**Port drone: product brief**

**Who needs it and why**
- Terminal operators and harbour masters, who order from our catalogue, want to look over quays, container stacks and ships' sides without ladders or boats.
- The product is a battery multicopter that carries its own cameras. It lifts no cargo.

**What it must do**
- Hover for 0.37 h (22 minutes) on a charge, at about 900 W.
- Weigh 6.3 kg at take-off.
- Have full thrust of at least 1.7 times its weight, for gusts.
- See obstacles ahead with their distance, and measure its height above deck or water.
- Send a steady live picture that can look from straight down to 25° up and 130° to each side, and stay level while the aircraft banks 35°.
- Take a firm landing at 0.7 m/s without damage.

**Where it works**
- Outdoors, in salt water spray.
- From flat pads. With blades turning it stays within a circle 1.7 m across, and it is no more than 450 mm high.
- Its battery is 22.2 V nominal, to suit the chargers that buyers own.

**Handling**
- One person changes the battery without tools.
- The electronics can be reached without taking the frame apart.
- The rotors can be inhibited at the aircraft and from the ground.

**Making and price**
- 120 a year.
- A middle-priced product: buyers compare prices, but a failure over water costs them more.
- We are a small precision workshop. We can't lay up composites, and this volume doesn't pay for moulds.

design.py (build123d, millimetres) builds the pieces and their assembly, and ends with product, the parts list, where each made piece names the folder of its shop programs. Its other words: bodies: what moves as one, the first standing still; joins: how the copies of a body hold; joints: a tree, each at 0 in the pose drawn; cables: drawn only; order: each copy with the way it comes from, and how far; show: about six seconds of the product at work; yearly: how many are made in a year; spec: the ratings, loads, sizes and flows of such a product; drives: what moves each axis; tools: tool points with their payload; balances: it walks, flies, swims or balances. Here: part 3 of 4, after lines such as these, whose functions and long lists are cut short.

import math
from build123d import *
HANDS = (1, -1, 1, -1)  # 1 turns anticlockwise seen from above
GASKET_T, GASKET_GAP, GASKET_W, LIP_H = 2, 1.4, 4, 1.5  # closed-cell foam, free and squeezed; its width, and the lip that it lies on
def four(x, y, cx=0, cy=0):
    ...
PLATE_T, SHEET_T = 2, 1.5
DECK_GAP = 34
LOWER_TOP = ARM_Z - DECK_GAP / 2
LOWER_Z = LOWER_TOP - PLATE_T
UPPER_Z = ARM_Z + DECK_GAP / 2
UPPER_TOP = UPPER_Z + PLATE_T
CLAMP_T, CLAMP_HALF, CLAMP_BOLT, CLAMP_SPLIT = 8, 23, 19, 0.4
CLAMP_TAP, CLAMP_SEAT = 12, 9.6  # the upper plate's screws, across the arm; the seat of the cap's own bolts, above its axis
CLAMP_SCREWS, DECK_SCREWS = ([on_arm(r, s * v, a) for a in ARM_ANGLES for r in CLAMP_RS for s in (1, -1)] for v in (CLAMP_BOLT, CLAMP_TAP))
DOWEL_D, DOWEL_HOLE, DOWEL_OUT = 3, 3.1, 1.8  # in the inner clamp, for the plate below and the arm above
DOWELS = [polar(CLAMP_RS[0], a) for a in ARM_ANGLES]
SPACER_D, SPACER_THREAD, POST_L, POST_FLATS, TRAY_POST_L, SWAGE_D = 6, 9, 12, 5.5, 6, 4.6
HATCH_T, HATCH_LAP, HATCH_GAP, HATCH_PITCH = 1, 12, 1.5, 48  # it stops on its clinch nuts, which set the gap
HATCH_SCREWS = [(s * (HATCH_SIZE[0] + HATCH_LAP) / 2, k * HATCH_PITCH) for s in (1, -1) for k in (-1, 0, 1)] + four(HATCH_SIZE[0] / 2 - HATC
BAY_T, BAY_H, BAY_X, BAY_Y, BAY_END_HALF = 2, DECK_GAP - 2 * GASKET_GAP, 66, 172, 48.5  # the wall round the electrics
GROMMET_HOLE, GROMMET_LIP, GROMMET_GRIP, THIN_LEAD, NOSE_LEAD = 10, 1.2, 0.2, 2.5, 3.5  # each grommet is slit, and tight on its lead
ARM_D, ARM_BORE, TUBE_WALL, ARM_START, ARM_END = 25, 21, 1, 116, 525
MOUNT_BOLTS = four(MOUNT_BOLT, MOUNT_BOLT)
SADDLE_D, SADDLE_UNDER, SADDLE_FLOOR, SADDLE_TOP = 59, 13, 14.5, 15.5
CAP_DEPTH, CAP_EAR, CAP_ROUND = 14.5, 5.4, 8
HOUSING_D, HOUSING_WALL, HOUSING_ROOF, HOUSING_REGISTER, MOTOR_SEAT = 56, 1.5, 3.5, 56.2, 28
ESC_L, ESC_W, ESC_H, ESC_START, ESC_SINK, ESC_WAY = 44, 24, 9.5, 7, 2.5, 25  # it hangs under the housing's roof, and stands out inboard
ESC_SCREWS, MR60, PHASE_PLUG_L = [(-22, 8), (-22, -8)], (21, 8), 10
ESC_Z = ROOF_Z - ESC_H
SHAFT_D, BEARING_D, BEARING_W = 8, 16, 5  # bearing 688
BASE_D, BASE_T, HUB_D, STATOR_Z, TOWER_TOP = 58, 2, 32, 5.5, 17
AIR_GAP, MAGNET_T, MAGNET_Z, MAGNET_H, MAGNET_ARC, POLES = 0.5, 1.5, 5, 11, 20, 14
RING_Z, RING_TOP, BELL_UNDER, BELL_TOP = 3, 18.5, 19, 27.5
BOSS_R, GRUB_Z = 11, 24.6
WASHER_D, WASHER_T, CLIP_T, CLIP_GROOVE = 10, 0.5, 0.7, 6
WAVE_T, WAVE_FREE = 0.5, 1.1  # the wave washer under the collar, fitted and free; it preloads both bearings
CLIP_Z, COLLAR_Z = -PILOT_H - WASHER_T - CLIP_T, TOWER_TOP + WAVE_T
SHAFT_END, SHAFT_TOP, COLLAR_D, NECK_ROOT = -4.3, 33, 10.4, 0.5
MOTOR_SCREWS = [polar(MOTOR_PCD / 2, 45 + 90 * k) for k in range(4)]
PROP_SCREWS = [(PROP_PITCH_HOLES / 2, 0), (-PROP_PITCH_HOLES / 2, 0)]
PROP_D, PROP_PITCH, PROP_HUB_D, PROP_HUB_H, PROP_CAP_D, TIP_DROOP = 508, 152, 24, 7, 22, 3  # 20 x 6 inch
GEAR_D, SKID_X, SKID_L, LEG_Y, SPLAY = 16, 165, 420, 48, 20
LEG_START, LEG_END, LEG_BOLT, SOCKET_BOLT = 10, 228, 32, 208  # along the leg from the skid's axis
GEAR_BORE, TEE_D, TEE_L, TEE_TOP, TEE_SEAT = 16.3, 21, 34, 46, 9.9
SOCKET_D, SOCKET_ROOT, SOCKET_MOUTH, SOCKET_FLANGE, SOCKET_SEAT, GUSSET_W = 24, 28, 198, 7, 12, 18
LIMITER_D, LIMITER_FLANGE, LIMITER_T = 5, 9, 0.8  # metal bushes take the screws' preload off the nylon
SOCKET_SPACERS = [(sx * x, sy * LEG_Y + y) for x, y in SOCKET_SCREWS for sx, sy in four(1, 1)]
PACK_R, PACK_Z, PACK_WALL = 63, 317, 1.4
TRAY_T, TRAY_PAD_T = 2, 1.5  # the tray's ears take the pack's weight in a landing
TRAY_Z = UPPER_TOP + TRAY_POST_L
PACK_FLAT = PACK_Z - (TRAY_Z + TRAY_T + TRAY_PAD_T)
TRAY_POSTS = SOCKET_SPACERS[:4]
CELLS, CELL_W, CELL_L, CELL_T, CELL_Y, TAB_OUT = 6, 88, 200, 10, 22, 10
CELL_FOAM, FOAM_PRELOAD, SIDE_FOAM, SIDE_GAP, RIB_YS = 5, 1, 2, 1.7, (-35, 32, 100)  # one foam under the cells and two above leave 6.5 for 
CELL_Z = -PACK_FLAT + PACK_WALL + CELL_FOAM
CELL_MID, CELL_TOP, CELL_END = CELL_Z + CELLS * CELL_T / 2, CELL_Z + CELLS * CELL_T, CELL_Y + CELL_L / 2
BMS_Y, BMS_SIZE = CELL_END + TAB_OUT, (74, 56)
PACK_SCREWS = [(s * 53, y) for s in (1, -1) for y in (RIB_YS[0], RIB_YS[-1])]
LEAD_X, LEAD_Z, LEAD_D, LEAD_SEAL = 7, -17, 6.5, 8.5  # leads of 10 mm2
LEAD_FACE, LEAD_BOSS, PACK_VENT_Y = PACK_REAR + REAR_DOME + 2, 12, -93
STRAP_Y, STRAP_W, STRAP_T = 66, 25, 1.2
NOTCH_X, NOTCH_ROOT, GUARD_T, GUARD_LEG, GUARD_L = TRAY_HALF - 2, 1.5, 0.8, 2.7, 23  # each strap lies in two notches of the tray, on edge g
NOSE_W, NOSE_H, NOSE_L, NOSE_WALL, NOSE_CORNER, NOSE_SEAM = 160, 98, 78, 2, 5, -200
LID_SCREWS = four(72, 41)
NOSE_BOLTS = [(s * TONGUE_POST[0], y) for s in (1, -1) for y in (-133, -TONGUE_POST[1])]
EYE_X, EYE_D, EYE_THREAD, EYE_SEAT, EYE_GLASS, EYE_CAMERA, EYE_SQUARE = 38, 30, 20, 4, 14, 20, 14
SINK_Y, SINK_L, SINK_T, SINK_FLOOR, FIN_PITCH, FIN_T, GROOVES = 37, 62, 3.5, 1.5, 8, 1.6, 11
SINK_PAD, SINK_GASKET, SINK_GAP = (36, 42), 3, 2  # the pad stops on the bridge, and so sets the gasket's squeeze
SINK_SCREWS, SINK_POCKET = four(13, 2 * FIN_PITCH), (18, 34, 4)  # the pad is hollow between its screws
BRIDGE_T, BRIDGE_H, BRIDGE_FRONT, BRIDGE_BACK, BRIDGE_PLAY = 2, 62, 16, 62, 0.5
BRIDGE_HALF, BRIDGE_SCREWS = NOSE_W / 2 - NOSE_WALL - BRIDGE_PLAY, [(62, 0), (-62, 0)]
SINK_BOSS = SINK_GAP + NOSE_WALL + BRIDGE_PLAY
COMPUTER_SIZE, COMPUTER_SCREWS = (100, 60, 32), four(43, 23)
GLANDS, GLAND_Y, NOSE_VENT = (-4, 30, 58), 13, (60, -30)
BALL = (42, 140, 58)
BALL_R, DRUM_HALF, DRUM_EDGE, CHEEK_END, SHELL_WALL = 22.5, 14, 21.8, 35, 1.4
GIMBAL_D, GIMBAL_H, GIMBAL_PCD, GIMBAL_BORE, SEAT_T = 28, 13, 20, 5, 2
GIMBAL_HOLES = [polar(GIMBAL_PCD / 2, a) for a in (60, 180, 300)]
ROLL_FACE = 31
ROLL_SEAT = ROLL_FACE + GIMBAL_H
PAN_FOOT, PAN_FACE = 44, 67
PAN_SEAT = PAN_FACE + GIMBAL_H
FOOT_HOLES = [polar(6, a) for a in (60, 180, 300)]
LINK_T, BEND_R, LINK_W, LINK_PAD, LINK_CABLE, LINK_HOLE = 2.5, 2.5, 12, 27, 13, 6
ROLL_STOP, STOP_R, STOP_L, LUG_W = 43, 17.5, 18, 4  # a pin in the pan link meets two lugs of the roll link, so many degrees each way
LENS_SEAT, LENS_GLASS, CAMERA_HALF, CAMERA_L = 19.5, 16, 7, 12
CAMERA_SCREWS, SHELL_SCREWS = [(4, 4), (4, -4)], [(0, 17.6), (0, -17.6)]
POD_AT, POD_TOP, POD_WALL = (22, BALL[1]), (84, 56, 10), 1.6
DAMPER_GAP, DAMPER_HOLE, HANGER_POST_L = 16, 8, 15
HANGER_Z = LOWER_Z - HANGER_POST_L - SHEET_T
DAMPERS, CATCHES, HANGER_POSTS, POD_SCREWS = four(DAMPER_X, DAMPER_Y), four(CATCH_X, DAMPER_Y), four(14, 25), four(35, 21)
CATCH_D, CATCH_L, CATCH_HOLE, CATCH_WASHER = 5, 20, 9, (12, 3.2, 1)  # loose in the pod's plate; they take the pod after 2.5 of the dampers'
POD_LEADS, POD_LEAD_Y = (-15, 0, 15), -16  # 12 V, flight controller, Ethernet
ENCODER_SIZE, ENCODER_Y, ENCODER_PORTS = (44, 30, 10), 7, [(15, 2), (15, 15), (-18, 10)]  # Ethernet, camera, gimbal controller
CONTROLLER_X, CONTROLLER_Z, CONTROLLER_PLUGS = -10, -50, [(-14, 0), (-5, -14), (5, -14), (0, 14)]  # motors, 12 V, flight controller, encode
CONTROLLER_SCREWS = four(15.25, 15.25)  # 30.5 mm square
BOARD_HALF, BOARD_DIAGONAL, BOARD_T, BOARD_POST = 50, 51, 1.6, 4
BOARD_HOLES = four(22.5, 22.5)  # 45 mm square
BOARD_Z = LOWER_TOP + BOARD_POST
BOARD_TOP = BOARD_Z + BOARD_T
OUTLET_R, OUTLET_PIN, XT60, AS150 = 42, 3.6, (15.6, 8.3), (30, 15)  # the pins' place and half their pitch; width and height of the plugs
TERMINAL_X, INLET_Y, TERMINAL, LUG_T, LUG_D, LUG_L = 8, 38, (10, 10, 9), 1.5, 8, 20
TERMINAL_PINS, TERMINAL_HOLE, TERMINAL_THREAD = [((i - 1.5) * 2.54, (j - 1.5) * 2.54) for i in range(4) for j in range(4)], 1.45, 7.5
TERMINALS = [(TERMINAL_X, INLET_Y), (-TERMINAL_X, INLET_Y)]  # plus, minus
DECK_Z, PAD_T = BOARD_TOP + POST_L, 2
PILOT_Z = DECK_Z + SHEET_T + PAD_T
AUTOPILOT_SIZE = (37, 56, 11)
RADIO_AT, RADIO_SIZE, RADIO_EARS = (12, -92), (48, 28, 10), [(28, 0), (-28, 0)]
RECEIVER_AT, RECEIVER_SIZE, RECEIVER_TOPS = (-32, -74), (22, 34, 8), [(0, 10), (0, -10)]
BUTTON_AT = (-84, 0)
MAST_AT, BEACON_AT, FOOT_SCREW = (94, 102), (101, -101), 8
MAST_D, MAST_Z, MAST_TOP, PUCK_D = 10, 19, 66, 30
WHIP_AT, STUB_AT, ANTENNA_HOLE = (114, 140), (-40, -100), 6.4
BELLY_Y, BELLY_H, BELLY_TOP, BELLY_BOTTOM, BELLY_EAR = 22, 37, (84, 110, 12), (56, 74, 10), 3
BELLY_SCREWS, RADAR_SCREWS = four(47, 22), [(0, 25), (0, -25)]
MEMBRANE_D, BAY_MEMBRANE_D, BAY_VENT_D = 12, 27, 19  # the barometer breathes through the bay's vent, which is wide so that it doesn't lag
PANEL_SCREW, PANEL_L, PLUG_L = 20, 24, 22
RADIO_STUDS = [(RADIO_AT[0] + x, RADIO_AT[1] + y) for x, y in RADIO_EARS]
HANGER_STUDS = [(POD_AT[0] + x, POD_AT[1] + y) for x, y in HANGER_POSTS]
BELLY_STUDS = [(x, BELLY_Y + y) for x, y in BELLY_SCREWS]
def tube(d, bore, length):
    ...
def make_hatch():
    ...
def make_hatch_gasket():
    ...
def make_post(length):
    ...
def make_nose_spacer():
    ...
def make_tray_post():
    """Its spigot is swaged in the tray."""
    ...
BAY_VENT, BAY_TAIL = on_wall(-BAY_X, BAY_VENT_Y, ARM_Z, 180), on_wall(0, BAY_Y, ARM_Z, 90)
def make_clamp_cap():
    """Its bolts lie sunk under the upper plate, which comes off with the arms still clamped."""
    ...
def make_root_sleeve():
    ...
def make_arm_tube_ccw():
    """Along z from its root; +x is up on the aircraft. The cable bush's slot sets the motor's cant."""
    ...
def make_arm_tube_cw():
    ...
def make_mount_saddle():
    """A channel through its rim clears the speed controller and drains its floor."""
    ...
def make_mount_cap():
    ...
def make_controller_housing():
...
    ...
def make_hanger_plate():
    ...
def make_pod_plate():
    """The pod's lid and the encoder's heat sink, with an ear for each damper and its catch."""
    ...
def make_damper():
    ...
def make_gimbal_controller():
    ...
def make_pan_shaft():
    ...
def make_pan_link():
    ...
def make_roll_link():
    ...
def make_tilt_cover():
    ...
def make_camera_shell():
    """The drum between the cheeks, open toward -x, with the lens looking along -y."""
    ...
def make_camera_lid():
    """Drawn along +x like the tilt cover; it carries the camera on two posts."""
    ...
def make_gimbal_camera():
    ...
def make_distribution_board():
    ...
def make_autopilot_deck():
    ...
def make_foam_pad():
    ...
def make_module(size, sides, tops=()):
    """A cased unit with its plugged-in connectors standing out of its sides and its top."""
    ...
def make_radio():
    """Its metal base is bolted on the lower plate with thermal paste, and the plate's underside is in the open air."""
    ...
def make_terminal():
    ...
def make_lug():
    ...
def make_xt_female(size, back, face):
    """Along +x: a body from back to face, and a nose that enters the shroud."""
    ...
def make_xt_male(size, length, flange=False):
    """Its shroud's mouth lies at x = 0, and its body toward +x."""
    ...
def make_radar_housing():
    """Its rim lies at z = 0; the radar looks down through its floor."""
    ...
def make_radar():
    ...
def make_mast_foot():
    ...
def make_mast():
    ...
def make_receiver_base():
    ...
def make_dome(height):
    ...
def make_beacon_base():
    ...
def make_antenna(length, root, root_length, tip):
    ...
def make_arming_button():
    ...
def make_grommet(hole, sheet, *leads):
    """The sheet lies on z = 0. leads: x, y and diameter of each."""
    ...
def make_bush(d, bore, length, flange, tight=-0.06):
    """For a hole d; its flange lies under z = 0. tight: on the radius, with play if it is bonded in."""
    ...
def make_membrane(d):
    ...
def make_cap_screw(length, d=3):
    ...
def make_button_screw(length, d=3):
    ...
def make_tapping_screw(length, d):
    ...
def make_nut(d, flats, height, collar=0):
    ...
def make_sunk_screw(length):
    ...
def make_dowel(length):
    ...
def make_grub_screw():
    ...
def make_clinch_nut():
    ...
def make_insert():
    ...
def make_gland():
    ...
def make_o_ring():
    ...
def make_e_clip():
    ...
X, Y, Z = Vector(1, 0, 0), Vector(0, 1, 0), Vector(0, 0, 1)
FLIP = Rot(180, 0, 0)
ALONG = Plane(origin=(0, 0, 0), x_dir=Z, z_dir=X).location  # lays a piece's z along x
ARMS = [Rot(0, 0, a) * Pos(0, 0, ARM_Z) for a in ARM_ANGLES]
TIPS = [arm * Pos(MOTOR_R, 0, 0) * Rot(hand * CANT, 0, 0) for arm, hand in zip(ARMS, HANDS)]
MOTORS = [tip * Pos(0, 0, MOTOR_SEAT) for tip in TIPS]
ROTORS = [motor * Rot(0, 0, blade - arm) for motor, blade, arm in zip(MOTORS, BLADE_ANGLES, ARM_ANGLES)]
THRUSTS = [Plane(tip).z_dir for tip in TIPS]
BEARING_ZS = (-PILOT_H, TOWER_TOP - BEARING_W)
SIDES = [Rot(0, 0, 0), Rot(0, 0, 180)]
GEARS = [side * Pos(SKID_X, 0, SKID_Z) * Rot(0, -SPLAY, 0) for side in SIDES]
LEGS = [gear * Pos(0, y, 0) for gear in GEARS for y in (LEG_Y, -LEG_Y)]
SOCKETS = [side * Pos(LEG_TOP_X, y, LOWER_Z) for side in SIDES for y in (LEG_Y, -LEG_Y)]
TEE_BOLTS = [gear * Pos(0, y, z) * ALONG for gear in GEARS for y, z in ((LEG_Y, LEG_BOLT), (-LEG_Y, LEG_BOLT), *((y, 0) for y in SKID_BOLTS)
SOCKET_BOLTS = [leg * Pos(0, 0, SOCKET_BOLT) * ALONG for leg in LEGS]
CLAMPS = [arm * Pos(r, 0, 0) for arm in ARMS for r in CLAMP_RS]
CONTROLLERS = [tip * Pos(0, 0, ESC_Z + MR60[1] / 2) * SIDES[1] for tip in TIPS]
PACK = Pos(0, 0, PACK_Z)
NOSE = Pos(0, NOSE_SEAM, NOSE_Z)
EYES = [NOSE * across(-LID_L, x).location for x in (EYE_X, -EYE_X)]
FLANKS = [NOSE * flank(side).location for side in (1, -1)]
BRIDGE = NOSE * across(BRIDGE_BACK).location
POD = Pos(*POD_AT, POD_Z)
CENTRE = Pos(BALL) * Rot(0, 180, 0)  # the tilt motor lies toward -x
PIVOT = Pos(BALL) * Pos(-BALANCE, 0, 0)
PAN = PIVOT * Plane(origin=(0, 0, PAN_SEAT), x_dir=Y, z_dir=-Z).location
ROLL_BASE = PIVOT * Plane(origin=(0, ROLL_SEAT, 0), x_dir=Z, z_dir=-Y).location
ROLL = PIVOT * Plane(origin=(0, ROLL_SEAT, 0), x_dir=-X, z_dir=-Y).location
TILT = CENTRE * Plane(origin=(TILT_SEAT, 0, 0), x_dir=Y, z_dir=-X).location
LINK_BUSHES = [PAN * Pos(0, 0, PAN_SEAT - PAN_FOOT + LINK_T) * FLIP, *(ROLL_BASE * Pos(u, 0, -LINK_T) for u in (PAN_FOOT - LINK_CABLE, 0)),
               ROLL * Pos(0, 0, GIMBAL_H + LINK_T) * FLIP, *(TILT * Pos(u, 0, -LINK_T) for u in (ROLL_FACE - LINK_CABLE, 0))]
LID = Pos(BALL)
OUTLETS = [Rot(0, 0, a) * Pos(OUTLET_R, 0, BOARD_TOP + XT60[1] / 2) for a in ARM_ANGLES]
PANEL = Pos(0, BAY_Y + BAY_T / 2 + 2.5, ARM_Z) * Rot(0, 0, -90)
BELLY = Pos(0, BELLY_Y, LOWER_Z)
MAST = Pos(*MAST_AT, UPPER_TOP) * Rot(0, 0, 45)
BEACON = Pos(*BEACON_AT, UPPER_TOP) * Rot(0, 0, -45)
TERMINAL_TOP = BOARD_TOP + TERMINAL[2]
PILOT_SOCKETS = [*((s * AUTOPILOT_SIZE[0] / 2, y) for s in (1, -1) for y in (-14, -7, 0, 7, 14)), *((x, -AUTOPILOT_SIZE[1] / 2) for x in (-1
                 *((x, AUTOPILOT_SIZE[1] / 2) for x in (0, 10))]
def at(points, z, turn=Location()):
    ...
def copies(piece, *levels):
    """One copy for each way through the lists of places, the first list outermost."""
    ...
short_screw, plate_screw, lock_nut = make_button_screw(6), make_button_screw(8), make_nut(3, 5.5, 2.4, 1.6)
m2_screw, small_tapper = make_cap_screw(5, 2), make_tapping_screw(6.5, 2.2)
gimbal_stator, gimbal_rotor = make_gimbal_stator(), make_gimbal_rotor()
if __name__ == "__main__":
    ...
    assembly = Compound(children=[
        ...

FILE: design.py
        *copies(make_dowel(8), at(DOWELS, LOWER_TOP - DOWEL_OUT)),  # Clamp dowel
        *copies(make_clamp_cap(), CLAMPS),  # Clamp cap
        *copies(make_cap_screw(16), CLAMPS, at([(0, CLAMP_BOLT), (0, -CLAMP_BOLT)], CLAMP_SEAT)),  # Clamp bolt, thread lock
        *copies(plate_screw, at(CLAMP_SCREWS, LOWER_Z, FLIP) + at(DECK_SCREWS, UPPER_TOP)),  # Clamp screw, thread lock
        *copies(make_root_sleeve(), ARMS, Pos(ARM_START, 0, 0) * ALONG),  # Root sleeve
        *copies(make_arm_tube_ccw(), ARMS[0::2], Pos(ARM_START, 0, 0) * ALONG),  # Arm tube CCW
        *copies(make_arm_tube_cw(), ARMS[1::2], Pos(ARM_START, 0, 0) * ALONG),  # Arm tube CW
        *copies(make_tube_plug(), ARMS, Pos(ARM_END, 0, 0) * ALONG),  # Tube plug
        *copies(make_mount_saddle(), TIPS),  # Mount saddle
        *copies(make_mount_cap(), TIPS),  # Mount cap
        *copies(make_cap_screw(25), TIPS, at(MOUNT_BOLTS, -CAP_EAR, FLIP)),  # Mount screw, thread lock
        *copies(make_cable_bush(), TIPS, Pos(0, 0, SADDLE_FLOOR)),  # Cable bush
        *copies(make_speed_controller(), CONTROLLERS),  # Speed controller
        *copies(make_xt_female(MR60, -PHASE_PLUG_L, 0), CONTROLLERS),  # Phase plug
        *copies(make_button_screw(10, 2.5), TIPS, at(ESC_SCREWS, ESC_Z + ESC_SINK, FLIP)),  # Controller screw, thread lock
        *copies(make_controller_housing(), TIPS),  # Controller housing
        *copies(make_sunk_screw(8), MOTORS, at(MOTOR_SCREWS, -HOUSING_ROOF, FLIP)),  # Motor screw, thread lock
        *copies(make_motor_base(), MOTORS),  # Motor base
        *copies(make_stator_core(), MOTORS, Pos(0, 0, STATOR_Z)),  # Motor stator
        *copies(make_stator_winding(), MOTORS, Pos(0, 0, STATOR_Z)),  # Stator winding
        *copies(tube(BEARING_D, 11, BEARING_W), MOTORS, [Pos(0, 0, z) for z in BEARING_ZS]),  # Bearing outer ring
        *copies(tube(10.6, SHAFT_D, BEARING_W), MOTORS, [Pos(0, 0, z) for z in BEARING_ZS]),  # Bearing inner ring
        *copies(make_motor_shaft(), ROTORS),  # Motor shaft
        *copies(make_wave_washer(), ROTORS, Pos(0, 0, TOWER_TOP)),  # Wave washer
        *copies(make_thrust_washer(), ROTORS, Pos(0, 0, CLIP_Z + CLIP_T)),  # Thrust washer
        *copies(make_e_clip(), ROTORS, Pos(0, 0, CLIP_Z)),  # Shaft clip
        *copies(make_motor_bell(), ROTORS),  # Motor bell
        *copies(make_grub_screw(), ROTORS, SIDES, across(-BOSS_R, 0, GRUB_Z).location),  # Grub screw, thread lock
        *copies(make_rotor_flux_ring(), ROTORS),  # Rotor flux ring
        *copies(make_magnet(), ROTORS, [Rot(0, 0, 360 * k / POLES) for k in range(POLES)]),  # Magnet
        *copies(make_propeller_ccw(), ROTORS[0::2], Pos(0, 0, BELL_TOP)),  # Propeller CCW
        *copies(make_propeller_cw(), ROTORS[1::2], Pos(0, 0, BELL_TOP)),  # Propeller CW
        *copies(make_hub_cap(), ROTORS, Pos(0, 0, BELL_TOP + PROP_HUB_H)),  # Hub cap
        *copies(make_button_screw(16), ROTORS, at(PROP_SCREWS, BELL_TOP + PROP_HUB_H + SHEET_T)),  # Hub screw, thread lock
        *copies(make_leg_socket(), SOCKETS),  # Leg socket
        *copies(make_limiter(), at(SOCKET_SPACERS, LOWER_Z - SOCKET_FLANGE)),  # Compression limiter
        *copies(make_button_screw(16), at(SOCKET_SPACERS, LOWER_Z - SOCKET_FLANGE - LIMITER_T, FLIP)),  # Socket screw, thread lock
        *copies(make_button_screw(30), SOCKET_BOLTS, Pos(0, 0, SOCKET_SEAT)),  # Leg bolt
        *copies(lock_nut, SOCKET_BOLTS, Pos(0, 0, -SOCKET_SEAT) * FLIP),  # Leg nut
        *copies(make_leg_tube(), LEGS, Pos(0, 0, LEG_START)),  # Leg tube
        *copies(make_skid_tee(), [leg * turn for leg, turn in zip(LEGS, 2 * SIDES)]),  # Skid tee
        *copies(make_button_screw(25), TEE_BOLTS, Pos(0, 0, TEE_SEAT)),  # Tee bolt
        *copies(lock_nut, TEE_BOLTS, Pos(0, 0, -TEE_SEAT) * FLIP),  # Tee nut
        *copies(make_skid(), GEARS, Rot(90, 0, 0)),  # Skid
        *copies(make_skid_cap(), GEARS, SIDES, across(-SKID_L / 2).location),  # Skid cap
        Pos(0, 0, UPPER_TOP + HATCH_GAP) * make_hatch(),  # Hatch-1
        Pos(0, 0, UPPER_TOP) * make_hatch_gasket(),  # Hatch gasket-1
        *copies(make_tray_post(), at(TRAY_POSTS, UPPER_TOP)),  # Tray post
        Pos(0, 0, TRAY_Z) * make_pack_tray(),  # Pack tray-1
        *copies(make_edge_guard(), SIDES, at([(NOTCH_X, STRAP_Y), (NOTCH_X, -STRAP_Y)], TRAY_Z)),  # Edge guard
        *copies(make_button_screw(16), at(TRAY_POSTS, TRAY_Z + TRAY_T)),  # Tray screw, thread lock
        Pos(0, 0, TRAY_Z + TRAY_T) * make_tray_pad(),  # Tray pad-1
        PACK * make_pack_tub(),  # Pack tub-1
        PACK * make_pack_hood(),  # Pack hood-1
        PACK * Pos(0, 0, -GASKET_GAP) * make_pack_gasket(),  # Pack gasket-1
        *copies(make_bush(LEAD_SEAL, LEAD_D - 0.4, LEAD_BOSS + 4, 1.5, 0.2), PACK, [across(LEAD_FACE, x, LEAD_Z).location for x in (LEAD_X, -LEAD_X)]),  # Lead seal
        *copies(tube(LEAD_SEAL + 2.4, LEAD_SEAL, 2.5), PACK, [across(LEAD_FACE - LEAD_BOSS, x, LEAD_Z).location for x in (LEAD_X, -LEAD_X)]),  # Cable tie
        *copies(make_cell(), PACK, [Pos(0, CELL_Y, CELL_Z + k * CELL_T) for k in range(CELLS)]),  # Battery cell

        *copies(make_cell_foam(), PACK, [Pos(0, CELL_Y, z) for z in (CELL_Z - CELL_FOAM, CELL_TOP, CELL_TOP + CELL_FOAM)]),  # Cell foam
        *copies(make_side_foam(), PACK, [Pos(s * CELL_W / 2, CELL_Y, CELL_MID) * Rot(0, s * 90, 0) for s in (1, -1)]),  # Side foam
        *copies(make_tab_foam(), PACK, [across(BMS_Y - 1, 0, CELL_Z + k * CELL_T).location for k in range(1, CELLS)]),  # Tab foam
        PACK * Pos(0, BMS_Y, CELL_MID) * Rot(-90, 0, 0) * make_protection_board(),  # Protection board-1
        *copies(make_strap(), PACK, [Pos(0, STRAP_Y, 0), Pos(0, -STRAP_Y, 0)]),  # Strap
        NOSE * make_nose_box(),  # Nose box-1
        NOSE * make_nose_lid(),  # Nose lid-1
        NOSE * across(0).location * make_nose_gasket(),  # Nose gasket-1
        *copies(make_insert(), [NOSE * across(0, x, z).location for x, z in LID_SCREWS] + at(NOSE_BOLTS, UPPER_TOP, FLIP) + at(PACK_SCREWS, PACK_Z, FLIP)),  # Insert
        *copies(plate_screw, [NOSE * across(-3, x, z).location for x, z in LID_SCREWS] + at(PACK_SCREWS, PACK_Z - 3, FLIP) + at(HATCH_SCREWS, UPPER_TOP + HATCH_GAP + HATCH_T)),  # Sealing screw, thread lock
        *copies(make_button_screw(10), FLANKS, at(SINK_SCREWS, SINK_GAP + SINK_FLOOR)),  # Sink screw, thread lock
        *copies(make_nose_spacer(), at(NOSE_BOLTS, LOWER_TOP)),  # Nose spacer
        *copies(make_cap_screw(45), at(NOSE_BOLTS, LOWER_Z, FLIP)),  # Nose bolt, thread lock
        *copies(make_sink_gasket(), FLANKS),  # Sink gasket
        *copies(make_heat_sink(), FLANKS, Pos(0, 0, SINK_GAP)),  # Heat sink
        BRIDGE * make_heat_bridge(),  # Heat bridge-1
        *copies(make_tapping_screw(9.5, 2.9), BRIDGE, at(BRIDGE_SCREWS, BRIDGE_T)),  # Bridge screw
        *copies(make_clinch_nut(), [f * p for f in FLANKS for p in at(SINK_SCREWS, SINK_GAP - SINK_BOSS - BRIDGE_T, FLIP)] + at(HATCH_SCREWS, UPPER_TOP)),  # Clinch nut
        BRIDGE * Pos(0, 0, BRIDGE_T) * make_computer(),  # Computer-1
        *copies(short_screw, BRIDGE, at(COMPUTER_SCREWS, 0, FLIP)),  # Computer screw, thread lock
        *copies(make_lens_bezel(), EYES),  # Lens bezel
        *copies(make_window(EYE_GLASS), EYES, Pos(0, 0, 1.5)),  # Nose window
        *copies(make_o_ring(), EYES, Pos(0, 0, -0.575)),  # Bezel seal
        *copies(make_nut(EYE_THREAD, 24, 5), EYES, Pos(0, 0, -EYE_SEAT) * FLIP),  # Bezel nut
        *copies(make_nose_camera(), EYES, Pos(0, 0, -EYE_CAMERA)),  # Nose camera
        *copies(small_tapper, EYES, at(four(EYE_SQUARE, EYE_SQUARE), -EYE_CAMERA - BOARD_T, FLIP)),  # Camera board screw
        *copies(make_gland(), NOSE, at([(x, GLAND_Y) for x in GLANDS], -NOSE_H / 2, FLIP)),  # Cable gland
        *copies(make_nut(12, 18, 6), NOSE, at([(x, GLAND_Y) for x in GLANDS], NOSE_WALL - NOSE_H / 2)),  # Gland nut
        *copies(make_membrane(MEMBRANE_D), [NOSE * across(NOSE_L, *NOSE_VENT).location * FLIP, PACK * Pos(0, PACK_VENT_Y, PACK_WALL - PACK_FLAT)]),  # Vent membrane
        BAY_VENT.offset(BAY_T).location * make_membrane(BAY_MEMBRANE_D),  # Bay membrane-1
        *copies(make_post(POST_L), at(BOARD_HOLES, BOARD_TOP)),  # Post
        *copies(make_post(HANGER_POST_L), at(HANGER_STUDS, HANGER_Z + SHEET_T)),  # Hanger post
        *copies(short_screw, at(HANGER_STUDS, HANGER_Z, FLIP) + at(BOARD_HOLES, DECK_Z + SHEET_T)),  # Post screw, thread lock
        Pos(*POD_AT, HANGER_Z) * make_hanger_plate(),  # Hanger plate-1
        *copies(make_damper(), POD, at(DAMPERS, SHEET_T + DAMPER_GAP / 2)),  # Damper
        *copies(tube(CATCH_D, 3, CATCH_L), Pos(*POD_AT), at(CATCHES, HANGER_Z - CATCH_L)),  # Catch post
        *copies(tube(*CATCH_WASHER), Pos(*POD_AT), at(CATCHES, HANGER_Z - CATCH_L, FLIP)),  # Catch washer
        *copies(short_screw, Pos(*POD_AT), at(CATCHES, HANGER_Z + SHEET_T) + at(CATCHES, HANGER_Z - CATCH_L - CATCH_WASHER[2], FLIP)),  # Catch screw, thread lock
        POD * make_pod_plate(),  # Pod plate-1
        POD * Pos(0, 0, -GASKET_T) * make_pod_gasket(),  # Pod gasket-1
        *copies(make_grommet(GROMMET_HOLE, SHEET_T, (0, 0, THIN_LEAD)), POD, [Pos(x, POD_LEAD_Y) for x in POD_LEADS]),  # Pod grommet
        POD * Pos(0, ENCODER_Y) * FLIP * make_module(ENCODER_SIZE, [], [(x, ENCODER_Y - y) for x, y in ENCODER_PORTS]),  # Video encoder-1
        POD * make_gimbal_pod(),  # Gimbal pod-1
        *copies(make_tapping_screw(9.5, 2.9), POD, at(POD_SCREWS, SHEET_T)),  # Pod screw
        POD * Pos(CONTROLLER_X, 0, CONTROLLER_Z) * make_gimbal_controller(),  # Gimbal controller-1
        *copies(small_tapper, [POD * Pos(CONTROLLER_X, 0, 0) * p for p in at(CONTROLLER_SCREWS, CONTROLLER_Z + BOARD_T)] + [BELLY * p for p in at(RADAR_SCREWS, 10 - BELLY_H + BOARD_T)]),  # Module screw
        *copies(gimbal_stator, [PAN, ROLL_BASE, TILT]),  # Gimbal motor stator
        *copies(gimbal_rotor, [PAN, ROLL, TILT]),  # Gimbal motor rotor
        *copies(m2_screw, [PAN * Pos(0, 0, -SEAT_T), ROLL_BASE * Pos(0, 0, -LINK_T)], at(GIMBAL_HOLES, 0, FLIP)),  # Gimbal base screw, thread lock
        *copies(m2_screw, [PAN * Pos(0, 0, SEAT_T), ROLL * Pos(0, 0, LINK_T), TILT * Pos(0, 0, SEAT_T)], at(GIMBAL_HOLES, GIMBAL_H)),  # Gimbal output screw, thread lock
        PIVOT * Pos(0, 0, PAN_FOOT) * Rot(0, 0, 90) * make_pan_shaft(),  # Pan shaft-1
        PAN * Pos(0, 0, PAN_SEAT - PAN_FOOT) * make_pan_link(),  # Pan link-1
        *copies(make_cap_screw(6, 2), PAN, at(FOOT_HOLES, PAN_SEAT - PAN_FOOT + LINK_T)),  # Pan link screw, thread lock
        PIVOT * across(ROLL_SEAT + LINK_T, STOP_R).location * make_dowel(STOP_L),  # Stop pin-1
        ROLL * Pos(0, 0, GIMBAL_H) * make_roll_link(),  # Roll link-1
        *copies(make_bush(LINK_HOLE, GIMBAL_BORE, LINK_T, 0.5), LINK_BUSHES),  # Link bush
        CENTRE * make_tilt_cover(),  # Tilt cover-1
        *copies(make_cap_screw(6, 2), TILT, at(GIMBAL_HOLES, -LINK_T - 1.2, FLIP)),  # Tilt cover screw, thread lock
        CENTRE * make_camera_shell(),  # Camera shell-1
        LID * make_camera_lid(),  # Camera lid-1
        *copies(make_tapping_screw(9.5, 2.2), LID * Plane.YZ.location, at(SHELL_SCREWS, DRUM_HALF + 3)),  # Shell screw
        CENTRE * make_gimbal_camera(),  # Gimbal camera-1
        *copies(make_cap_screw(6, 2), LID * Plane.YZ.location, at(CAMERA_SCREWS, CAMERA_HALF + 3)),  # Camera screw, thread lock
        CENTRE * across(-LENS_SEAT).location * make_window(LENS_GLASS),  # Camera window-1
        *copies(tube(SPACER_D, 3.2, BOARD_POST), at(BOARD_HOLES, LOWER_TOP)),  # Board spacer
        Pos(0, 0, BOARD_Z) * make_distribution_board(),  # Distribution board-1
        *copies(make_xt_female(XT60, -2, 9.5), OUTLETS),  # Motor socket
        *copies(make_xt_male(XT60, 16), OUTLETS, Pos(9.5, 0, 0)),  # Motor plug
        *copies(make_terminal(), at(TERMINALS, BOARD_TOP)),  # Inlet terminal
        *copies(make_lug(), at(TERMINALS, TERMINAL_TOP)),  # Inlet lug
        *copies(make_button_screw(8, 5), at(TERMINALS, TERMINAL_TOP + LUG_T)),  # Terminal screw, thread lock
        PANEL * make_xt_male(AS150, PANEL_L, True),  # Panel socket-1
        *copies(make_tapping_screw(9.5, 2.9), PANEL * Rot(0, -90, 0), at([(0, PANEL_SCREW), (0, -PANEL_SCREW)], 0)),  # Panel screw
        PANEL * make_xt_female(AS150, -PLUG_L, 0),  # Battery plug-1
        Pos(0, 0, DECK_Z) * make_autopilot_deck(),  # Autopilot deck-1
        *copies(make_foam_pad(), at([(0, 15), (0, -15)], DECK_Z + SHEET_T) + [Pos(*RECEIVER_AT, LOWER_TOP) * Rot(0, 0, 90)]),  # Foam pad
        Pos(0, 0, PILOT_Z) * make_module(AUTOPILOT_SIZE, PILOT_SOCKETS),  # Flight controller-1
        Pos(*RADIO_AT, LOWER_TOP) * make_radio(),  # Data radio-1
        Pos(*RECEIVER_AT, LOWER_TOP + PAD_T) * make_module(RECEIVER_SIZE, [], RECEIVER_TOPS),  # Control receiver-1
        Pos(*WHIP_AT, LOWER_Z) * make_antenna(99, 13, 24, 7),  # Whip antenna-1
        Pos(*STUB_AT, LOWER_Z) * make_antenna(56, 13, 38, 6),  # Stub antenna-1
        *copies(make_nut(6, 10, 3), at([WHIP_AT, STUB_AT], LOWER_TOP)),  # Antenna nut, thread lock
        BELLY * make_radar_housing(),  # Radar housing-1
        BELLY * Pos(0, 0, 10 - BELLY_H) * make_radar(),  # Radar altimeter-1
        *copies(lock_nut, at(BELLY_STUDS, LOWER_Z - BELLY_EAR, FLIP) + at(RADIO_STUDS, LOWER_TOP + SHEET_T)),  # Stud nut
        MAST * make_mast_foot(),  # Mast foot-1
        MAST * Pos(0, 0, MAST_Z) * make_mast(),  # Mast-1
        MAST * Pos(0, 0, MAST_TOP) * make_receiver_base(),  # Satellite receiver-1
        MAST * Pos(0, 0, MAST_TOP + 4) * make_dome(5),  # Receiver dome-1
        BEACON * make_beacon_base(),  # Beacon-1
        BEACON * Pos(0, 0, 11) * make_dome(7),  # Beacon dome-1
        *copies(short_screw, [MAST, BEACON], at([(FOOT_SCREW, 0), (-FOOT_SCREW, 0)], -PLATE_T, FLIP)),  # Foot screw, thread lock
        Pos(*BUTTON_AT, UPPER_TOP) * make_arming_button(),  # Arming button-1
        Pos(*BUTTON_AT, UPPER_Z) * FLIP * make_nut(10, 16, 5),  # Button nut, thread lock-1
    ])


# ================================================================ Pieces
AL, BLACK, SILVER, RED, NYLON = "aluminium 6061-T6", "#17171a anodised", "aluminium", "#d8393c paint", "#19191c plastic"


def made(name, material, finish, **more):
    return {name: {"folder": name.lower().replace(" ", "_"), "material": material, "finish": finish, **more}}


def bought(name, what, finish=NYLON, grams=None, **more):
    return {name: {"bought": what, "finish": finish, **({"grams": grams} if grams else {}), **more}}


def steel(what, *names, finish="blackened steel"):
    """Fasteners are A4 stainless, for salt air."""
    return {name: {"bought": what, "material": "stainless steel 316", "finish": finish} for name in names}


def tapped(d, pitch, points, z0, z1, male=False):
    return [{"male": male, "d": d, "pitch": pitch, "from": [x, y, z0], "to": [x, y, z1]} for x, y in points]


LOCK = ", thread lock"
WOUND = "wound stator 5210 for a brushless outrunner motor, 12 slots, 270 rpm/V, 22.2 V 30 A, varnished"
GIMBAL_MOTOR = "hollow-shaft brushless gimbal motor 2205, 12 V 1 A, with bearings, magnetic encoder and end stops at 160 degrees each way"
SATELLITE, STROBE = "GNSS receiver with compass, dual band, 5 V 0.5 W", "strobe beacon with light-emitting diodes, 12 V 2 W, IP67"
ARM_TUBE = "high-modulus carbon tube 25 x 21, 180 GPa, painted, cut to 409 and drilled for the "
PIECES = {
    **made("Lower plate", AL, BLACK), **made("Upper plate", AL, BLACK), **made("Hatch", AL, BLACK), **made("Hatch gasket", "foam", "black rubber"),
    **made("Side web", AL, BLACK), **made("Bay wall", "PA12", NYLON), **made("Bay gasket", "foam", "black rubber"),
    **made("Arm clamp", AL, BLACK), **made("Clamp cap", AL, BLACK), **made("Root sleeve", AL, BLACK),
    **made("Mount saddle", AL, SILVER), **made("Mount cap", AL, SILVER), **made("Controller housing", AL, SILVER), **made("Cable bush", "PA12", NYLON),
    **made("Motor base", AL, SILVER), **made("Motor bell", AL, SILVER), **made("Rotor flux ring", "mild steel S235", "#17171a paint"),
    **made("Motor shaft", "stainless steel 420", "stainless steel"), **made("Hub cap", AL, SILVER),
    **made("Leg socket", "PA12", NYLON), **made("Skid tee", "PA12", NYLON),
    **made("Pack tray", AL, BLACK), **made("Tray pad", "rubber EPDM", "black rubber"), **made("Pack tub", "PA12", "#231419 plastic"), **made("Pack hood", "PA12", "#231419 plastic"),
    **made("Cell foam", "foam", "dark grey plastic"), **made("Side foam", "foam", "dark grey plastic"), **made("Tab foam", "foam", "dark grey plastic"), **made("Pack gasket", "foam", "black rubber"),
    **made("Nose box", "PA12", NYLON), **made("Nose lid", "PA12", NYLON), **made("Nose gasket", "foam", "black rubber"), **made("Sink gasket", "foam", "black rubber"),
    **made("Heat sink", AL, SILVER), **made("Heat bridge", "aluminium 5052-H32", SILVER), **made("Lens bezel", AL, "#eceef0 paint"),
    **made("Hanger plate", AL, BLACK), **made("Pod plate", AL, BLACK), **made("Gimbal pod", "PA12", NYLON), **made("Pod gasket", "foam", "black rubber"), **made("Pan shaft", AL, SILVER),
    **made("Pan link", "aluminium 5052-H32", SILVER), **made("Roll link", "aluminium 5052-H32", SILVER),
    **made("Tilt cover", "PA12", "#303034 plastic"), **made("Camera shell", "PA12", NYLON), **made("Camera lid", "PA12", "#303034 plastic"),
    **made("Distribution board", "FR4", "green plastic"), **made("Autopilot deck", AL, BLACK), **made("Foam pad", "foam", "dark grey plastic"),
    **made("Radar housing", "PA12", NYLON), **made("Mast foot", AL, BLACK), **made("Mast", AL, BLACK),
    **bought("Arm tube CCW", ARM_TUBE + "anticlockwise rotor", RED, 91, material="carbon fibre"), **bought("Arm tube CW", ARM_TUBE + "clockwise rotor", RED, 91, material="carbon fibre"),
    **bought("Leg tube", "carbon tube 16 x 14, painted, cut to 218 and drilled", RED, 16, material="carbon fibre"),
    **bought("Skid", "carbon tube 16 x 14, painted, cut to 420 and drilled", RED, 31, material="carbon fibre"),
    **bought("Skid cap", "rubber end cap 28 x 30 for a 16 mm tube", "black rubber", 14, material="rubber EPDM"),
    **bought("Spacer", "round standoff 6 x 34, M3 at both ends", BLACK, 2.3, material=AL, threads=tapped(3, 0.5, [(0, 0)], 0, SPACER_THREAD) + tapped(3, 0.5, [(0, 0)], DECK_GAP, DECK_GAP - SPACER_THREAD)),
    **bought("Post", "hexagon standoff M3 x 12", BLACK, 0.6, material=AL, threads=tapped(3, 0.5, [(0, 0)], 0, POST_L)),
    **bought("Hanger post", "hexagon standoff M3 x 15", BLACK, 0.8, material=AL, threads=tapped(3, 0.5, [(0, 0)], 0, HANGER_POST_L)),
    **bought("Catch post", "round standoff 5 x 20, M3", BLACK, 0.7, material=AL, threads=tapped(3, 0.5, [(0, 0)], 0, CATCH_L)),
    **bought("Nose spacer", "spacer 6 x 3.4 x 34", BLACK, 1.8, material=AL), **bought("Tray post", f"swage spacer 6 x 3.2 x 6 for {TRAY_T} sheet", BLACK, 0.4, material=AL),
    **bought("Compression limiter", "flanged compression limiter 5 x 3.2 x 7, knurled", BLACK, 0.3, material=AL),
    **bought("Catch washer", "penny washer 3.2 x 12 x 1", "blackened steel", 0.8, material="stainless steel 316"),
    **bought("Thrust washer", "shim washer 8 x 10 x 0.5", "stainless steel", 0.1, material="stainless steel 316"),
    **bought("Wave washer", f"bearing preload wave washer 8.2 x {COLLAR_D}, free height {WAVE_FREE}, 15 N at {WAVE_T}", "stainless steel", 0.1, material="stainless spring steel 301"),
    **bought("Edge guard", f"edge trim for {TRAY_T} sheet, {GUARD_L} long", "black rubber", 0.2, material="rubber EPDM"),
    **bought("Motor stator", WOUND, "steel", 74, material="electrical steel M270-35A"), **bought("Stator winding", WOUND, "copper", 34, material="copper"),
    **bought("Magnet", "arc magnet N42SH 56 x 53 x 11, 20 degrees, nickel plated", "nickel", 1.2),
    **bought("Bearing outer ring", "BEARING 688", "stainless steel", material="stainless steel 420"), **bought("Bearing inner ring", "BEARING 688", "stainless steel", material="stainless steel 420"),
    **bought("Propeller CCW", "carbon propeller 20 x 6, anticlockwise", "#2b2d36 plastic", 42, material="carbon fibre"),
    **bought("Propeller CW", "carbon propeller 20 x 6, clockwise", "#2b2d36 plastic", 42, material="carbon fibre"),
    **bought("Speed controller", "potted brushless speed controller in an aluminium case, 22.2 V 40 A, sensorless, with input capacitors and an MR60 socket", SILVER, 26),
    **bought("Phase plug", "MR60 three-pole connector plug, 30 A, 60 A peak", "yellow plastic", 4),
    **bought("Tube plug", "ribbed plug for tube 25 x 2", "light grey plastic", 2, material="HDPE"),
    **{name: piece for kind, what, grams in (("Grommet", "for a 10 hole in 2 sheet and a 2.5 lead", 0.6), ("Nose grommet", "for a 10 hole in 2 sheet and a 3.5 lead", 0.6),
                                             ("Pod grommet", "for a 10 hole in 1.5 sheet and a 2.5 lead", 0.6), ("Arm grommet", "for a 19 hole in 2 sheet and three leads", 1.8))
       for name, piece in bought(kind, "split sealing grommet " + what, "black rubber", grams, material="rubber EPDM").items()},
    **bought("Link bush", "flanged nylon cable bush 6 x 5 x 2.5", NYLON, 0.1, material="PA6"),
    **bought("Lead seal", "silicone cable seal for an 8.5 mm bore and a 6.5 mm lead", "black rubber", 0.4, material="silicone"),
    **bought("Battery cell", "lithium polymer pouch cell 3.7 V 25 Ah, 5 C", "aluminium", 330),
    **bought("Protection board", "six-cell protection and balance board (BMS) 150 A with thermistor and fuse", "green plastic", 42),
    **bought("Strap", "webbing strap 25 mm with buckle", "#d9a3ab plastic", 12, material="fabric"),
    **bought("Computer", "onboard computer module in a sealed aluminium case, 12 V 12 W", "dark grey paint", 140, threads=tapped(3, 0.5, COMPUTER_SCREWS, 0, 6)),
    **bought("Nose camera", "board camera 34 x 34 with M12 lens, 5 V 1 W", NYLON, 14),
    **bought("Nose window", "glass window 14 x 1.5", "clear", 0.6, material="glass"), **bought("Camera window", "glass window 16 x 1.5", "clear", 0.8, material="glass"),
    **bought("Bezel seal", "ORING 20x1.5", "black rubber", material="rubber EPDM"),
    **bought("Bezel nut", "gland lock nut M20 x 1.5", NYLON, 1.5, material="PA6", threads=tapped(EYE_THREAD, 1.5, [(0, 0)], 0, 5)),
    **bought("Cable gland", "GLAND M12"), **bought("Gland nut", "ISO4035 M12x1.5", NYLON, material="PA6"),
    **bought("Vent membrane", f"adhesive membrane vent {MEMBRANE_D}", "white plastic", 0.1),
    **bought("Bay membrane", f"adhesive membrane vent {BAY_MEMBRANE_D}, {BAY_VENT_D} open, high airflow: 9 litres a minute at 70 mbar", "white plastic", 0.3),
    **bought("Damper", "silicone damper ball 15 x 16 for 8 mm holes", "dark grey rubber", 2.5, material="silicone"),
    **bought("Gimbal motor stator", GIMBAL_MOTOR, SILVER, 14, threads=tapped(2, 0.4, GIMBAL_HOLES, 0, 3.5)),
    **bought("Gimbal motor rotor", GIMBAL_MOTOR, BLACK, 11, threads=tapped(2, 0.4, GIMBAL_HOLES, GIMBAL_H, GIMBAL_H - 3.6)),
    **bought("Gimbal controller", "three-axis gimbal controller board, 12 V 1.5 A a motor", "blue plastic", 9),
    **bought("Gimbal camera", "camera module 14 x 14 with inertial sensor, 5 V 1 W", NYLON, 9,
             threads=[{"male": False, "d": 2, "pitch": 0.4, "from": [-CAMERA_HALF, y, z], "to": [4 - CAMERA_HALF, y, z]} for y, z in CAMERA_SCREWS]),
    **bought("Video encoder", "video encoder and recorder in an aluminium case, with Ethernet, 12 V 2 W", "grey paint", 22),
    **bought("Board spacer", "nylon spacer 6 x 3.2 x 4", "white plastic", 0.1, material="PA6"),
    **bought("Motor socket", "XT60PW-F connector, 30 A, 60 A peak", "yellow plastic", 3.5), **bought("Motor plug", "XT60 connector plug, 30 A, 60 A peak", "yellow plastic", 3.5),
    **bought("Inlet terminal", "press-fit power terminal M5 with 16 pins, 160 A, tinned", "nickel", 5, material="brass C360", threads=tapped(5, 0.8, [(0, 0)], TERMINAL[2], TERMINAL[2] - TERMINAL_THREAD)),
    **bought("Inlet lug", "crimped ring terminal M5 for 10 mm2, tinned", "nickel", 4, material="copper"),
    **bought("Panel socket", "two-pole panel connector with 7 mm contacts, 75 A, 150 A peak, potted", NYLON, 20),
    **bought("Battery plug", "two-pole anti-spark connector plug with 7 mm contacts, 75 A, 150 A peak", NYLON, 18),
    **bought("Flight controller", "cased flight controller with gyroscopes, accelerometers and barometer, 5 V 2.5 W", "#d9772b plastic", 36),
    **bought("Data radio", "data and video radio in a flanged aluminium case, with two Ethernet ports, 12 V 4 W", "grey paint", 32), **bought("Control receiver", "cased control receiver, 5 V 0.3 W", NYLON, 9),
    **bought("Whip antenna", "bulkhead whip antenna 99 long", NYLON, 12, threads=tapped(6, 0.75, [(0, 0)], 0, 6, True)),
    **bought("Stub antenna", "sealed bulkhead stub antenna 56 long", NYLON, 9, threads=tapped(6, 0.75, [(0, 0)], 0, 6, True)),
    **bought("Radar altimeter", "millimetre-wave radar altimeter, 5 V 1.5 W", "grey plastic", 32),
    **bought("Satellite receiver", SATELLITE, NYLON, 10), **bought("Receiver dome", SATELLITE, "white plastic", 4),
    **bought("Beacon", STROBE, NYLON, 12, threads=tapped(3, 0.5, [(FOOT_SCREW, 0), (-FOOT_SCREW, 0)], 0, 6)), **bought("Beacon dome", STROBE, "white plastic", 4),
    **bought("Arming button", "sealed push button switch M10, 5 V", NYLON, 4, threads=tapped(10, 0.75, [(0, 0)], 0, -11, True)),
    **bought("Insert", "INSERT M3x6", "brass"), **bought("Cable tie", "cable tie 2.5 mm", NYLON, 0.1, material="PA6"),
    **{name + LOCK: {"bought": f"self-sealing button head screw M3 x {length} with a silicone ring under its head", "material": "stainless steel 316", "finish": "stainless steel",
                     "threads": tapped(3, 0.5, [(0, 0)], 0, -length, True)} for name, length in (("Sealing screw", 8), ("Sink screw", 10))},
    **steel("STUD M3x12", "Long stud"), **steel("STUD M3x8", "Short stud"), **steel("ISO2338 3x8", "Clamp dowel"), **steel("ISO2338 3x18", "Stop pin", finish="stainless steel"),
    **steel("ISO4035 M10x0.75", "Button nut" + LOCK), **steel("ISO4035 M6x0.75", "Antenna nut" + LOCK), **steel("CLINCH M3", "Clinch nut"), **steel("DIN6799 6", "Shaft clip"),
    **steel("ISO10511 M3", "Leg nut", "Tee nut", "Stud nut"), **steel("ISO4026 M3x8", "Grub screw" + LOCK, finish="stainless steel"),
    **steel("ISO4762 M3x45", "Nose bolt" + LOCK), **steel("ISO4762 M3x25", "Mount screw" + LOCK, finish="stainless steel"), **steel("ISO4762 M3x16", "Clamp bolt" + LOCK),
    **steel("ISO7380 M3x6", *(n + LOCK for n in ("Computer screw", "Post screw", "Catch screw", "Foot screw"))),
    **steel("ISO7380 M3x8", "Clamp screw" + LOCK, "Plate screw" + LOCK), **steel("ISO10642 M3x8", "Motor screw" + LOCK, finish="stainless steel"),
    **steel("ISO7380 M3x16", "Tray screw" + LOCK, "Socket screw" + LOCK), **steel("ISO7380 M3x30", "Leg bolt"), **steel("ISO7380 M5x8", "Terminal screw" + LOCK, finish="stainless steel"),
    **steel("ISO7380 M3x16", "Hub screw" + LOCK, finish="stainless steel"), **steel("ISO7380 M3x25", "Tee bolt"), **steel("ISO7380 M2.5x10", "Controller screw" + LOCK),
    **steel("ISO4762 M2x5", "Gimbal base screw" + LOCK, "Gimbal output screw" + LOCK, finish="stainless steel"),
    **steel("ISO4762 M2x6", *(n + LOCK for n in ("Pan link screw", "Tilt cover screw", "Camera screw"))),
    **steel("TAPPING 2.2x6.5", "Camera board screw", "Module screw"), **steel("TAPPING 2.2x9.5", "Shell screw"),
    **steel("TAPPING 2.9x9.5", "Pod screw", "Panel screw", "Bridge screw"),
}


def of(piece, first=1, count=1):
    """The names of so many copies of a piece."""
    return [f"{piece if piece in PIECES else piece + LOCK}-{first + i}" for i in range(count)]


def share(piece, k, count=1):
    """The copies that belong to arm, side or joint k, counted from 0."""
    return of(piece, k * count + 1, count)


def handed(piece, k):
    """Arm k's copy of a piece that comes in two hands."""
    return share(f"{piece} {'CCW' if HANDS[k] > 0 else 'CW'}", k // 2)


def joined(how, a, b):
    """Pairs of copies; the second list is spread evenly over the first."""
    return [[x, b[i * len(b) // len(a)], how] for i, x in enumerate(a)]


ARM_TUBES = [copy for k in range(4) for copy in handed("Arm tube", k)]
JOINS = [
    *joined("glue", of("Root sleeve", 1, 4), ARM_TUBES), *joined("press", of("Tube plug", 1, 4), ARM_TUBES),
    *joined("press", of("Clamp dowel", 1, 4), of("Arm clamp", 1, 8)), *joined("glue", of("Cable bush", 1, 4), of("Mount saddle", 1, 4)),
    *joined("press", of("Long stud", 1, 8) + of("Short stud", 1, 6), of("Lower plate")), *joined("press", of("Tray post", 1, 4), of("Pack tray")),  # clinched and swaged
    *joined("glue", of("Bay gasket", 1, 2) + of("Bay membrane") + of("Panel socket"), of("Bay wall")),  # the socket is screwed on over sealant
    *joined("glue", of("Hatch gasket"), of("Upper plate")), *joined("glue", of("Pod gasket") + of("Video encoder"), of("Pod plate")),  # the encoder with thermal adhesive
    *joined("glue", of("Motor stator", 1, 4), of("Motor base", 1, 4)), *joined("glue", of("Bearing outer ring", 1, 8), of("Motor base", 1, 4)),
    *joined("press", of("Motor shaft", 1, 4), of("Motor bell", 1, 4)), *joined("glue", of("Rotor flux ring", 1, 4), of("Motor bell", 1, 4)),
    *joined("glue", of("Magnet", 1, 4 * POLES), of("Rotor flux ring", 1, 4)),  # north and south face inward in turn
    *joined("glue", of("Link bush", 1, 6), of("Pan link") + of("Roll link")), *joined("press", of("Stop pin"), of("Pan link")),
    *joined("press", of("Compression limiter", 1, 12), 3 * [f"Leg socket-{k}" for k in (1, 4, 3, 2)]),
    *joined("glue", of("Leg socket", 1, 4), of("Leg tube", 1, 4)), *joined("glue", of("Leg tube", 1, 4), of("Skid tee", 1, 4)),
    *joined("glue", of("Skid tee", 1, 4), of("Skid", 1, 2)), *joined("press", of("Skid cap", 1, 4), of("Skid", 1, 2)),
    *joined("glue", of("Battery cell", 1, CELLS), of("Cell foam") + of("Battery cell", 1, CELLS - 1)),
    *joined("glue", of("Cell foam", 1, 3), of("Pack tub") + of("Battery cell", CELLS) + of("Cell foam", 2)),
    *joined("glue", of("Side foam", 1, 2), of("Battery cell", 3)), *joined("glue", of("Tab foam", 1, CELLS - 1), of("Battery cell", 1, CELLS - 1)),
    *joined("glue", of("Pack gasket") + of("Protection board"), of("Pack tub")),
    *joined("solder", of("Battery cell", 1, CELLS), of("Protection board")),  # the tabs fold over on the board's pads, in series
    *joined("glue", of("Tray pad") + of("Edge guard", 1, 4), of("Pack tray")),
    *joined("press", of("Lead seal", 1, 2), of("Pack tub")), *joined("tie", of("Cable tie", 1, 2), of("Lead seal", 1, 2)),  # each tie grips its lead through the seal's tail, and bears on the wall
    *joined("tie", of("Strap", 1, 2), of("Pack hood")),  # drawn tight and buckled
    *joined("press", of("Insert", 1, 8), of("Nose box")), *joined("press", of("Insert", 9, 4), of("Pack hood")),  # knurled, and melted in
    *joined("glue", of("Nose gasket") + of("Sink gasket", 1, 2) + of("Vent membrane"), of("Nose box")), *joined("glue", of("Vent membrane", 2), of("Pack tub")),
    *joined("press", of("Clinch nut", 1, 8), of("Heat bridge")), *joined("press", of("Clinch nut", 9, 10), of("Upper plate")),  # the sheet flows into their undercut
    *joined("glue", of("Nose window", 1, 2), of("Lens bezel", 1, 2)), *joined("glue", of("Camera window"), of("Camera shell")),
    *joined("snap", of("Damper", 1, 4), of("Hanger plate")), *joined("snap", of("Damper", 1, 4), of("Pod plate")),
    *joined("snap", of("Grommet", 1, 4) + of("Nose grommet", 1, 3), of("Lower plate")), *joined("snap", of("Grommet", 5, 2), of("Upper plate")),
    *joined("snap", of("Grommet", 7, 4) + of("Arm grommet", 1, 4), of("Bay wall")), *joined("snap", of("Pod grommet", 1, 3), of("Pod plate")),
    *joined("solder", of("Motor socket", 1, 4), of("Distribution board")), *joined("press", of("Inlet terminal", 1, 2), of("Distribution board")),
    *joined("press", of("Motor plug", 1, 4), of("Motor socket", 1, 4)),  # these plugs and the next two hold by their sprung contacts, and pull out by hand
    *joined("press", of("Phase plug", 1, 4), of("Speed controller", 1, 4)), *joined("press", of("Battery plug"), of("Panel socket")),
    *joined("glue", of("Foam pad", 1, 3), 2 * of("Autopilot deck") + of("Lower plate")), *joined("glue", of("Foam pad", 1, 3), 2 * of("Flight controller") + of("Control receiver")),
    *joined("glue", of("Mast foot") + of("Satellite receiver"), of("Mast")),
]

# ================================================================ Axes
ROTOR_NAMES, ROTOR_RPM = [f"rotor {k + 1}" for k in range(4)], 4600
BODIES = {
    "frame": [],
    **{name: [copy for piece, count in (("Motor bell", 1), ("Motor shaft", 1), ("Bearing inner ring", 2), ("Wave washer", 1), ("Thrust washer", 1), ("Shaft clip", 1), ("Grub screw", 2),
                                        ("Rotor flux ring", 1), ("Magnet", POLES), ("Hub cap", 1), ("Hub screw", 2)) for copy in share(piece, k, count)]
       + handed("Propeller", k) for k, name in enumerate(ROTOR_NAMES)},
    "pan arm": of("Pan shaft") + of("Link bush", 1, 3) + of("Pan link") + of("Stop pin") + of("Pan link screw", 1, 3) + of("Gimbal motor rotor") + of("Gimbal output screw", 1, 3) + of("Gimbal motor stator", 2) + of("Gimbal base screw", 4, 3),
    "roll arm": of("Roll link") + of("Link bush", 4, 3) + of("Gimbal motor rotor", 2) + of("Gimbal output screw", 4, 3) + of("Gimbal motor stator", 3) + of("Tilt cover") + of("Tilt cover screw", 1, 3),
    "camera": of("Camera shell") + of("Camera lid") + of("Gimbal camera") + of("Camera window") + of("Shell screw", 1, 2) + of("Camera screw", 1, 2) + of("Gimbal motor rotor", 3) + of("Gimbal output screw", 7, 3),
}
JOINTS = [
    *({"name": name, "type": "hinge", "on": "frame", "moves": name, "at": list(motor.position), "axis": list(up * hand)} for name, motor, up, hand in zip(ROTOR_NAMES, MOTORS, THRUSTS, HANDS)),
    {"name": "gimbal pan", "type": "hinge", "on": "frame", "moves": "pan arm", "at": list(PIVOT.position + Z * (PAN_FACE + 6)), "axis": [0, 0, 1], "range": [-150, 150]},
    {"name": "gimbal roll", "type": "hinge", "on": "pan arm", "moves": "roll arm", "at": list(PIVOT.position + Y * (ROLL_FACE + 6)), "axis": [0, -1, 0], "range": [-40, 40]},
    {"name": "gimbal tilt", "type": "hinge", "on": "roll arm", "moves": "camera", "at": list(Vector(BALL) - X * (DRUM_HALF + 6)), "axis": [-1, 0, 0], "range": [-90, 40]},
]

DRIVES = [  # all direct; a rotor motor gives 0.035 N m an ampere, and a gimbal motor 0.06
    *({"joint": name, "by": share("Motor stator", k) + share("Rotor flux ring", k), "rated": 0.75, "peak": 0.95, "speed": ROTOR_RPM * 6} for k, name in enumerate(ROTOR_NAMES)),
    *({"joint": f"gimbal {axis}", "by": share("Gimbal motor stator", k) + share("Gimbal motor rotor", k), "rated": 0.03, "peak": 0.06, "speed": 90}
      for k, axis in enumerate(("pan", "roll", "tilt"))),
]


# ================================================================ Order of assembly
def put(what, way=None, travel=60, **more):
    return {"put": what, **({"from": list(way), "travel": travel} if way is not None else {}), **more}


def unit(name, way, travel, *steps):
    """Built aside, then put in as one."""
    return [{"group": name, "steps": list(steps)}, put(["@" + name], way, travel)]


def toward(place, way):
    return (place * Pos(way)).position - place.position


def rotor_steps(k):
    """Once its glue has set, the rotor is balanced to 1 g mm with putty between its magnets; the putty is left off"""
    side, up = toward(ROTORS[k], Y), THRUSTS[k]
    return unit(f"bell {k + 1}", up, 50, put(share("Motor bell", k)), put(share("Motor shaft", k), -up, 30),
                put(share("Grub screw", k, 2)[:1], -side, 15), put(share("Grub screw", k, 2)[1:], side, 15),
                put(share("Rotor flux ring", k), -up, 30), put(share("Magnet", k, POLES), -up, 30), put(share("Wave washer", k), -up, 30))


def arm_steps(k):
    """Motor and speed controller are plugged together on the open housing. The arm goes on its dowel, and is clamped at once."""
    out, up = toward(ARMS[k], X), THRUSTS[k]
    bearing = lambda i: of("Bearing outer ring", 2 * k + i) + of("Bearing inner ring", 2 * k + i)
    motor = unit(f"motor {k + 1}", up, 40, put(share("Motor base", k)), put(bearing(1), -up, 15), put(bearing(2), up, 15),
                 put(share("Motor stator", k) + share("Stator winding", k), up, 30), *rotor_steps(k), put(share("Thrust washer", k), -up, 10),
                 put(share("Shaft clip", k), -toward(ROTORS[k], X), 15), put(share("Controller housing", k), -up, 20), put(share("Motor screw", k, 4), -up, 25),
                 *unit(f"controller {k + 1}", -up, 20, put(share("Speed controller", k)), put(share("Phase plug", k), out, 12)), put(share("Controller screw", k, 2), -up, 20))
    saddle = unit(f"saddle {k + 1}", up, 30, put(share("Mount saddle", k)), put(share("Cable bush", k), up, 15))
    return [*unit(f"arm {k + 1}", Z, 60, put(handed("Arm tube", k)), put(share("Root sleeve", k), -out, 130), put(share("Tube plug", k), out, 20),
                  *saddle, *motor, put(share("Mount cap", k), -up, 25), put(share("Mount screw", k, 4), -up, 40)),
            put(share("Clamp cap", k, 2), Z, 25), put(share("Clamp bolt", k, 4), Z, 25), put(share("Motor plug", k), out, 8), put(share("Arm grommet", k), out, 6)]


def clamp_steps(k):
    inner, outer = share("Arm clamp", k, 2)
    return [*unit(f"clamp {k + 1}", Z, 20, put([inner]), put(share("Clamp dowel", k), -Z, 10)), put([outer], Z, 20), put(share("Clamp screw", k, 4), -Z, 12)]


def gear_steps(k):
    """Each side is bonded in a jig, and comes off whole with its six screws."""
    up, out, along = (toward(GEARS[k], way) for way in (Z, X, Y))
    tees, caps = share("Skid tee", k, 2), share("Skid cap", k, 2)
    mine = lambda piece, count=len(SOCKET_SPACERS): [copy for copy, (x, _) in zip(of(piece, 1, count), SOCKET_SPACERS) if (x < 0) == k]
    return [*unit(f"gear {k + 1}", -Z, 40, put(share("Skid", k)), put(tees[:1], along, 190), put(tees[1:], -along, 190), put(share("Leg tube", k, 2), up, 45),
                  put(share("Tee bolt", k, 4), out, 35), put(share("Tee nut", k, 4), -out, 12), put(caps[:1], -along, 35), put(caps[1:], along, 35),
                  put(share("Leg socket", k, 2), up, 40), put(mine("Compression limiter"), -Z, 12), put(share("Leg bolt", k, 2), out, 35), put(share("Leg nut", k, 2), -out, 12)),
            put(mine("Spacer", len(TRAY_POSTS)) + share("Side web", k), Z, 10), put(mine("Socket screw"), -Z, 18)]


def gimbal_motor(k):
    return share("Gimbal motor stator", k) + share("Gimbal motor rotor", k)


GIMBAL_STEPS = [  # the bundles are threaded as the links go on, and their contacts latched in their plugs after
    put(of("Hanger post", 1, 4), -Z, 10), *unit("hanger", -Z, 20, put(of("Hanger plate")), put(of("Catch post", 1, 4), -Z, 10), put(of("Catch screw", 1, 4), Z, 12)), put(of("Post screw", 1, 4), -Z, 12),
    *unit("gimbal", -Z, 30, put(of("Gimbal pod")), put(gimbal_motor(0), -Z, 25), put(of("Gimbal base screw", 1, 3), Z, 80),
          put(of("Gimbal controller"), Z, 70), put(of("Module screw", 1, 4), Z, 70), put(of("Pan shaft"), -Z, 20), put(of("Gimbal output screw", 1, 3), -Z, 30),
          *unit("pan link", -Z, 20, put(of("Pan link")), put(of("Stop pin"), Y, 20), put(of("Link bush"), -Z, 6), put(of("Link bush", 2, 2), Y, 6)), put(of("Pan link screw", 1, 3), -Z, 15),
          *unit("ball", -Y, 30, put(of("Roll link")), put(of("Link bush", 4), -Y, 6), put(of("Link bush", 5, 2), -X, 6), put(gimbal_motor(1), Y, 20), put(of("Gimbal output screw", 4, 3), -Y, 15),
                put(gimbal_motor(2), X, 20), put(of("Tilt cover"), -X, 25), put(of("Tilt cover screw", 1, 3), -X, 15),
                put(of("Camera shell"), X, 40), put(of("Gimbal output screw", 7, 3), X, 40), put(of("Camera window"), -Y, 10),
                *unit("camera", X, 35, put(of("Camera lid")), put(of("Gimbal camera"), -X, 20), put(of("Camera screw", 1, 2), X, 35)), put(of("Shell screw", 1, 2), X, 25)),
          put(of("Gimbal base screw", 4, 3), Y, 15),
          *unit("pod lid", Z, 20, put(of("Pod plate")), put(of("Pod gasket") + of("Video encoder"), -Z, 10), put(of("Pod grommet", 1, 3), Z, 10)),
          put(of("Pod screw", 1, 4), Z, 20), put(of("Damper", 1, 4), Z, 20)),
    put(of("Catch washer", 1, 4), -Z, 10), put(of("Catch screw", 5, 4), -Z, 12),
]
NOSE_STEPS = unit(
    "nose", Z, 30, put(of("Nose box")), put(of("Insert", 1, 4), -Y, 12), put(of("Insert", 5, 4), -Z, 12), put(of("Vent membrane"), Y, 10),
    put(of("Cable gland", 1, 3), -Z, 20), put(of("Gland nut", 1, 3), Z, 15),
    *unit("computer", -Y, 80, put(of("Heat bridge")), put(of("Clinch nut", 1, 4), -X, 8), put(of("Clinch nut", 5, 4), X, 8), put(of("Computer"), -Y, 50), put(of("Computer screw", 1, 4), Y, 12)),
    put(of("Bridge screw", 1, 2), -Y, 70),
    *(put(copy, way, 15) for k, way in enumerate((X, -X)) for copy in (share("Sink gasket", k), share("Heat sink", k), share("Sink screw", k, 4))), put(of("Nose gasket"), -Y, 10),
    *unit("lid", -Y, 20, put(of("Nose lid")), put(of("Bezel seal", 1, 2), -Y, 10), put(of("Lens bezel", 1, 2), -Y, 20), put(of("Nose window", 1, 2), -Y, 10),
          put(of("Bezel nut", 1, 2), Y, 40), put(of("Nose camera", 1, 2), Y, 45), put(of("Camera board screw", 1, 8), Y, 30)),
    put(of("Sealing screw", 1, 4), -Y, 45))
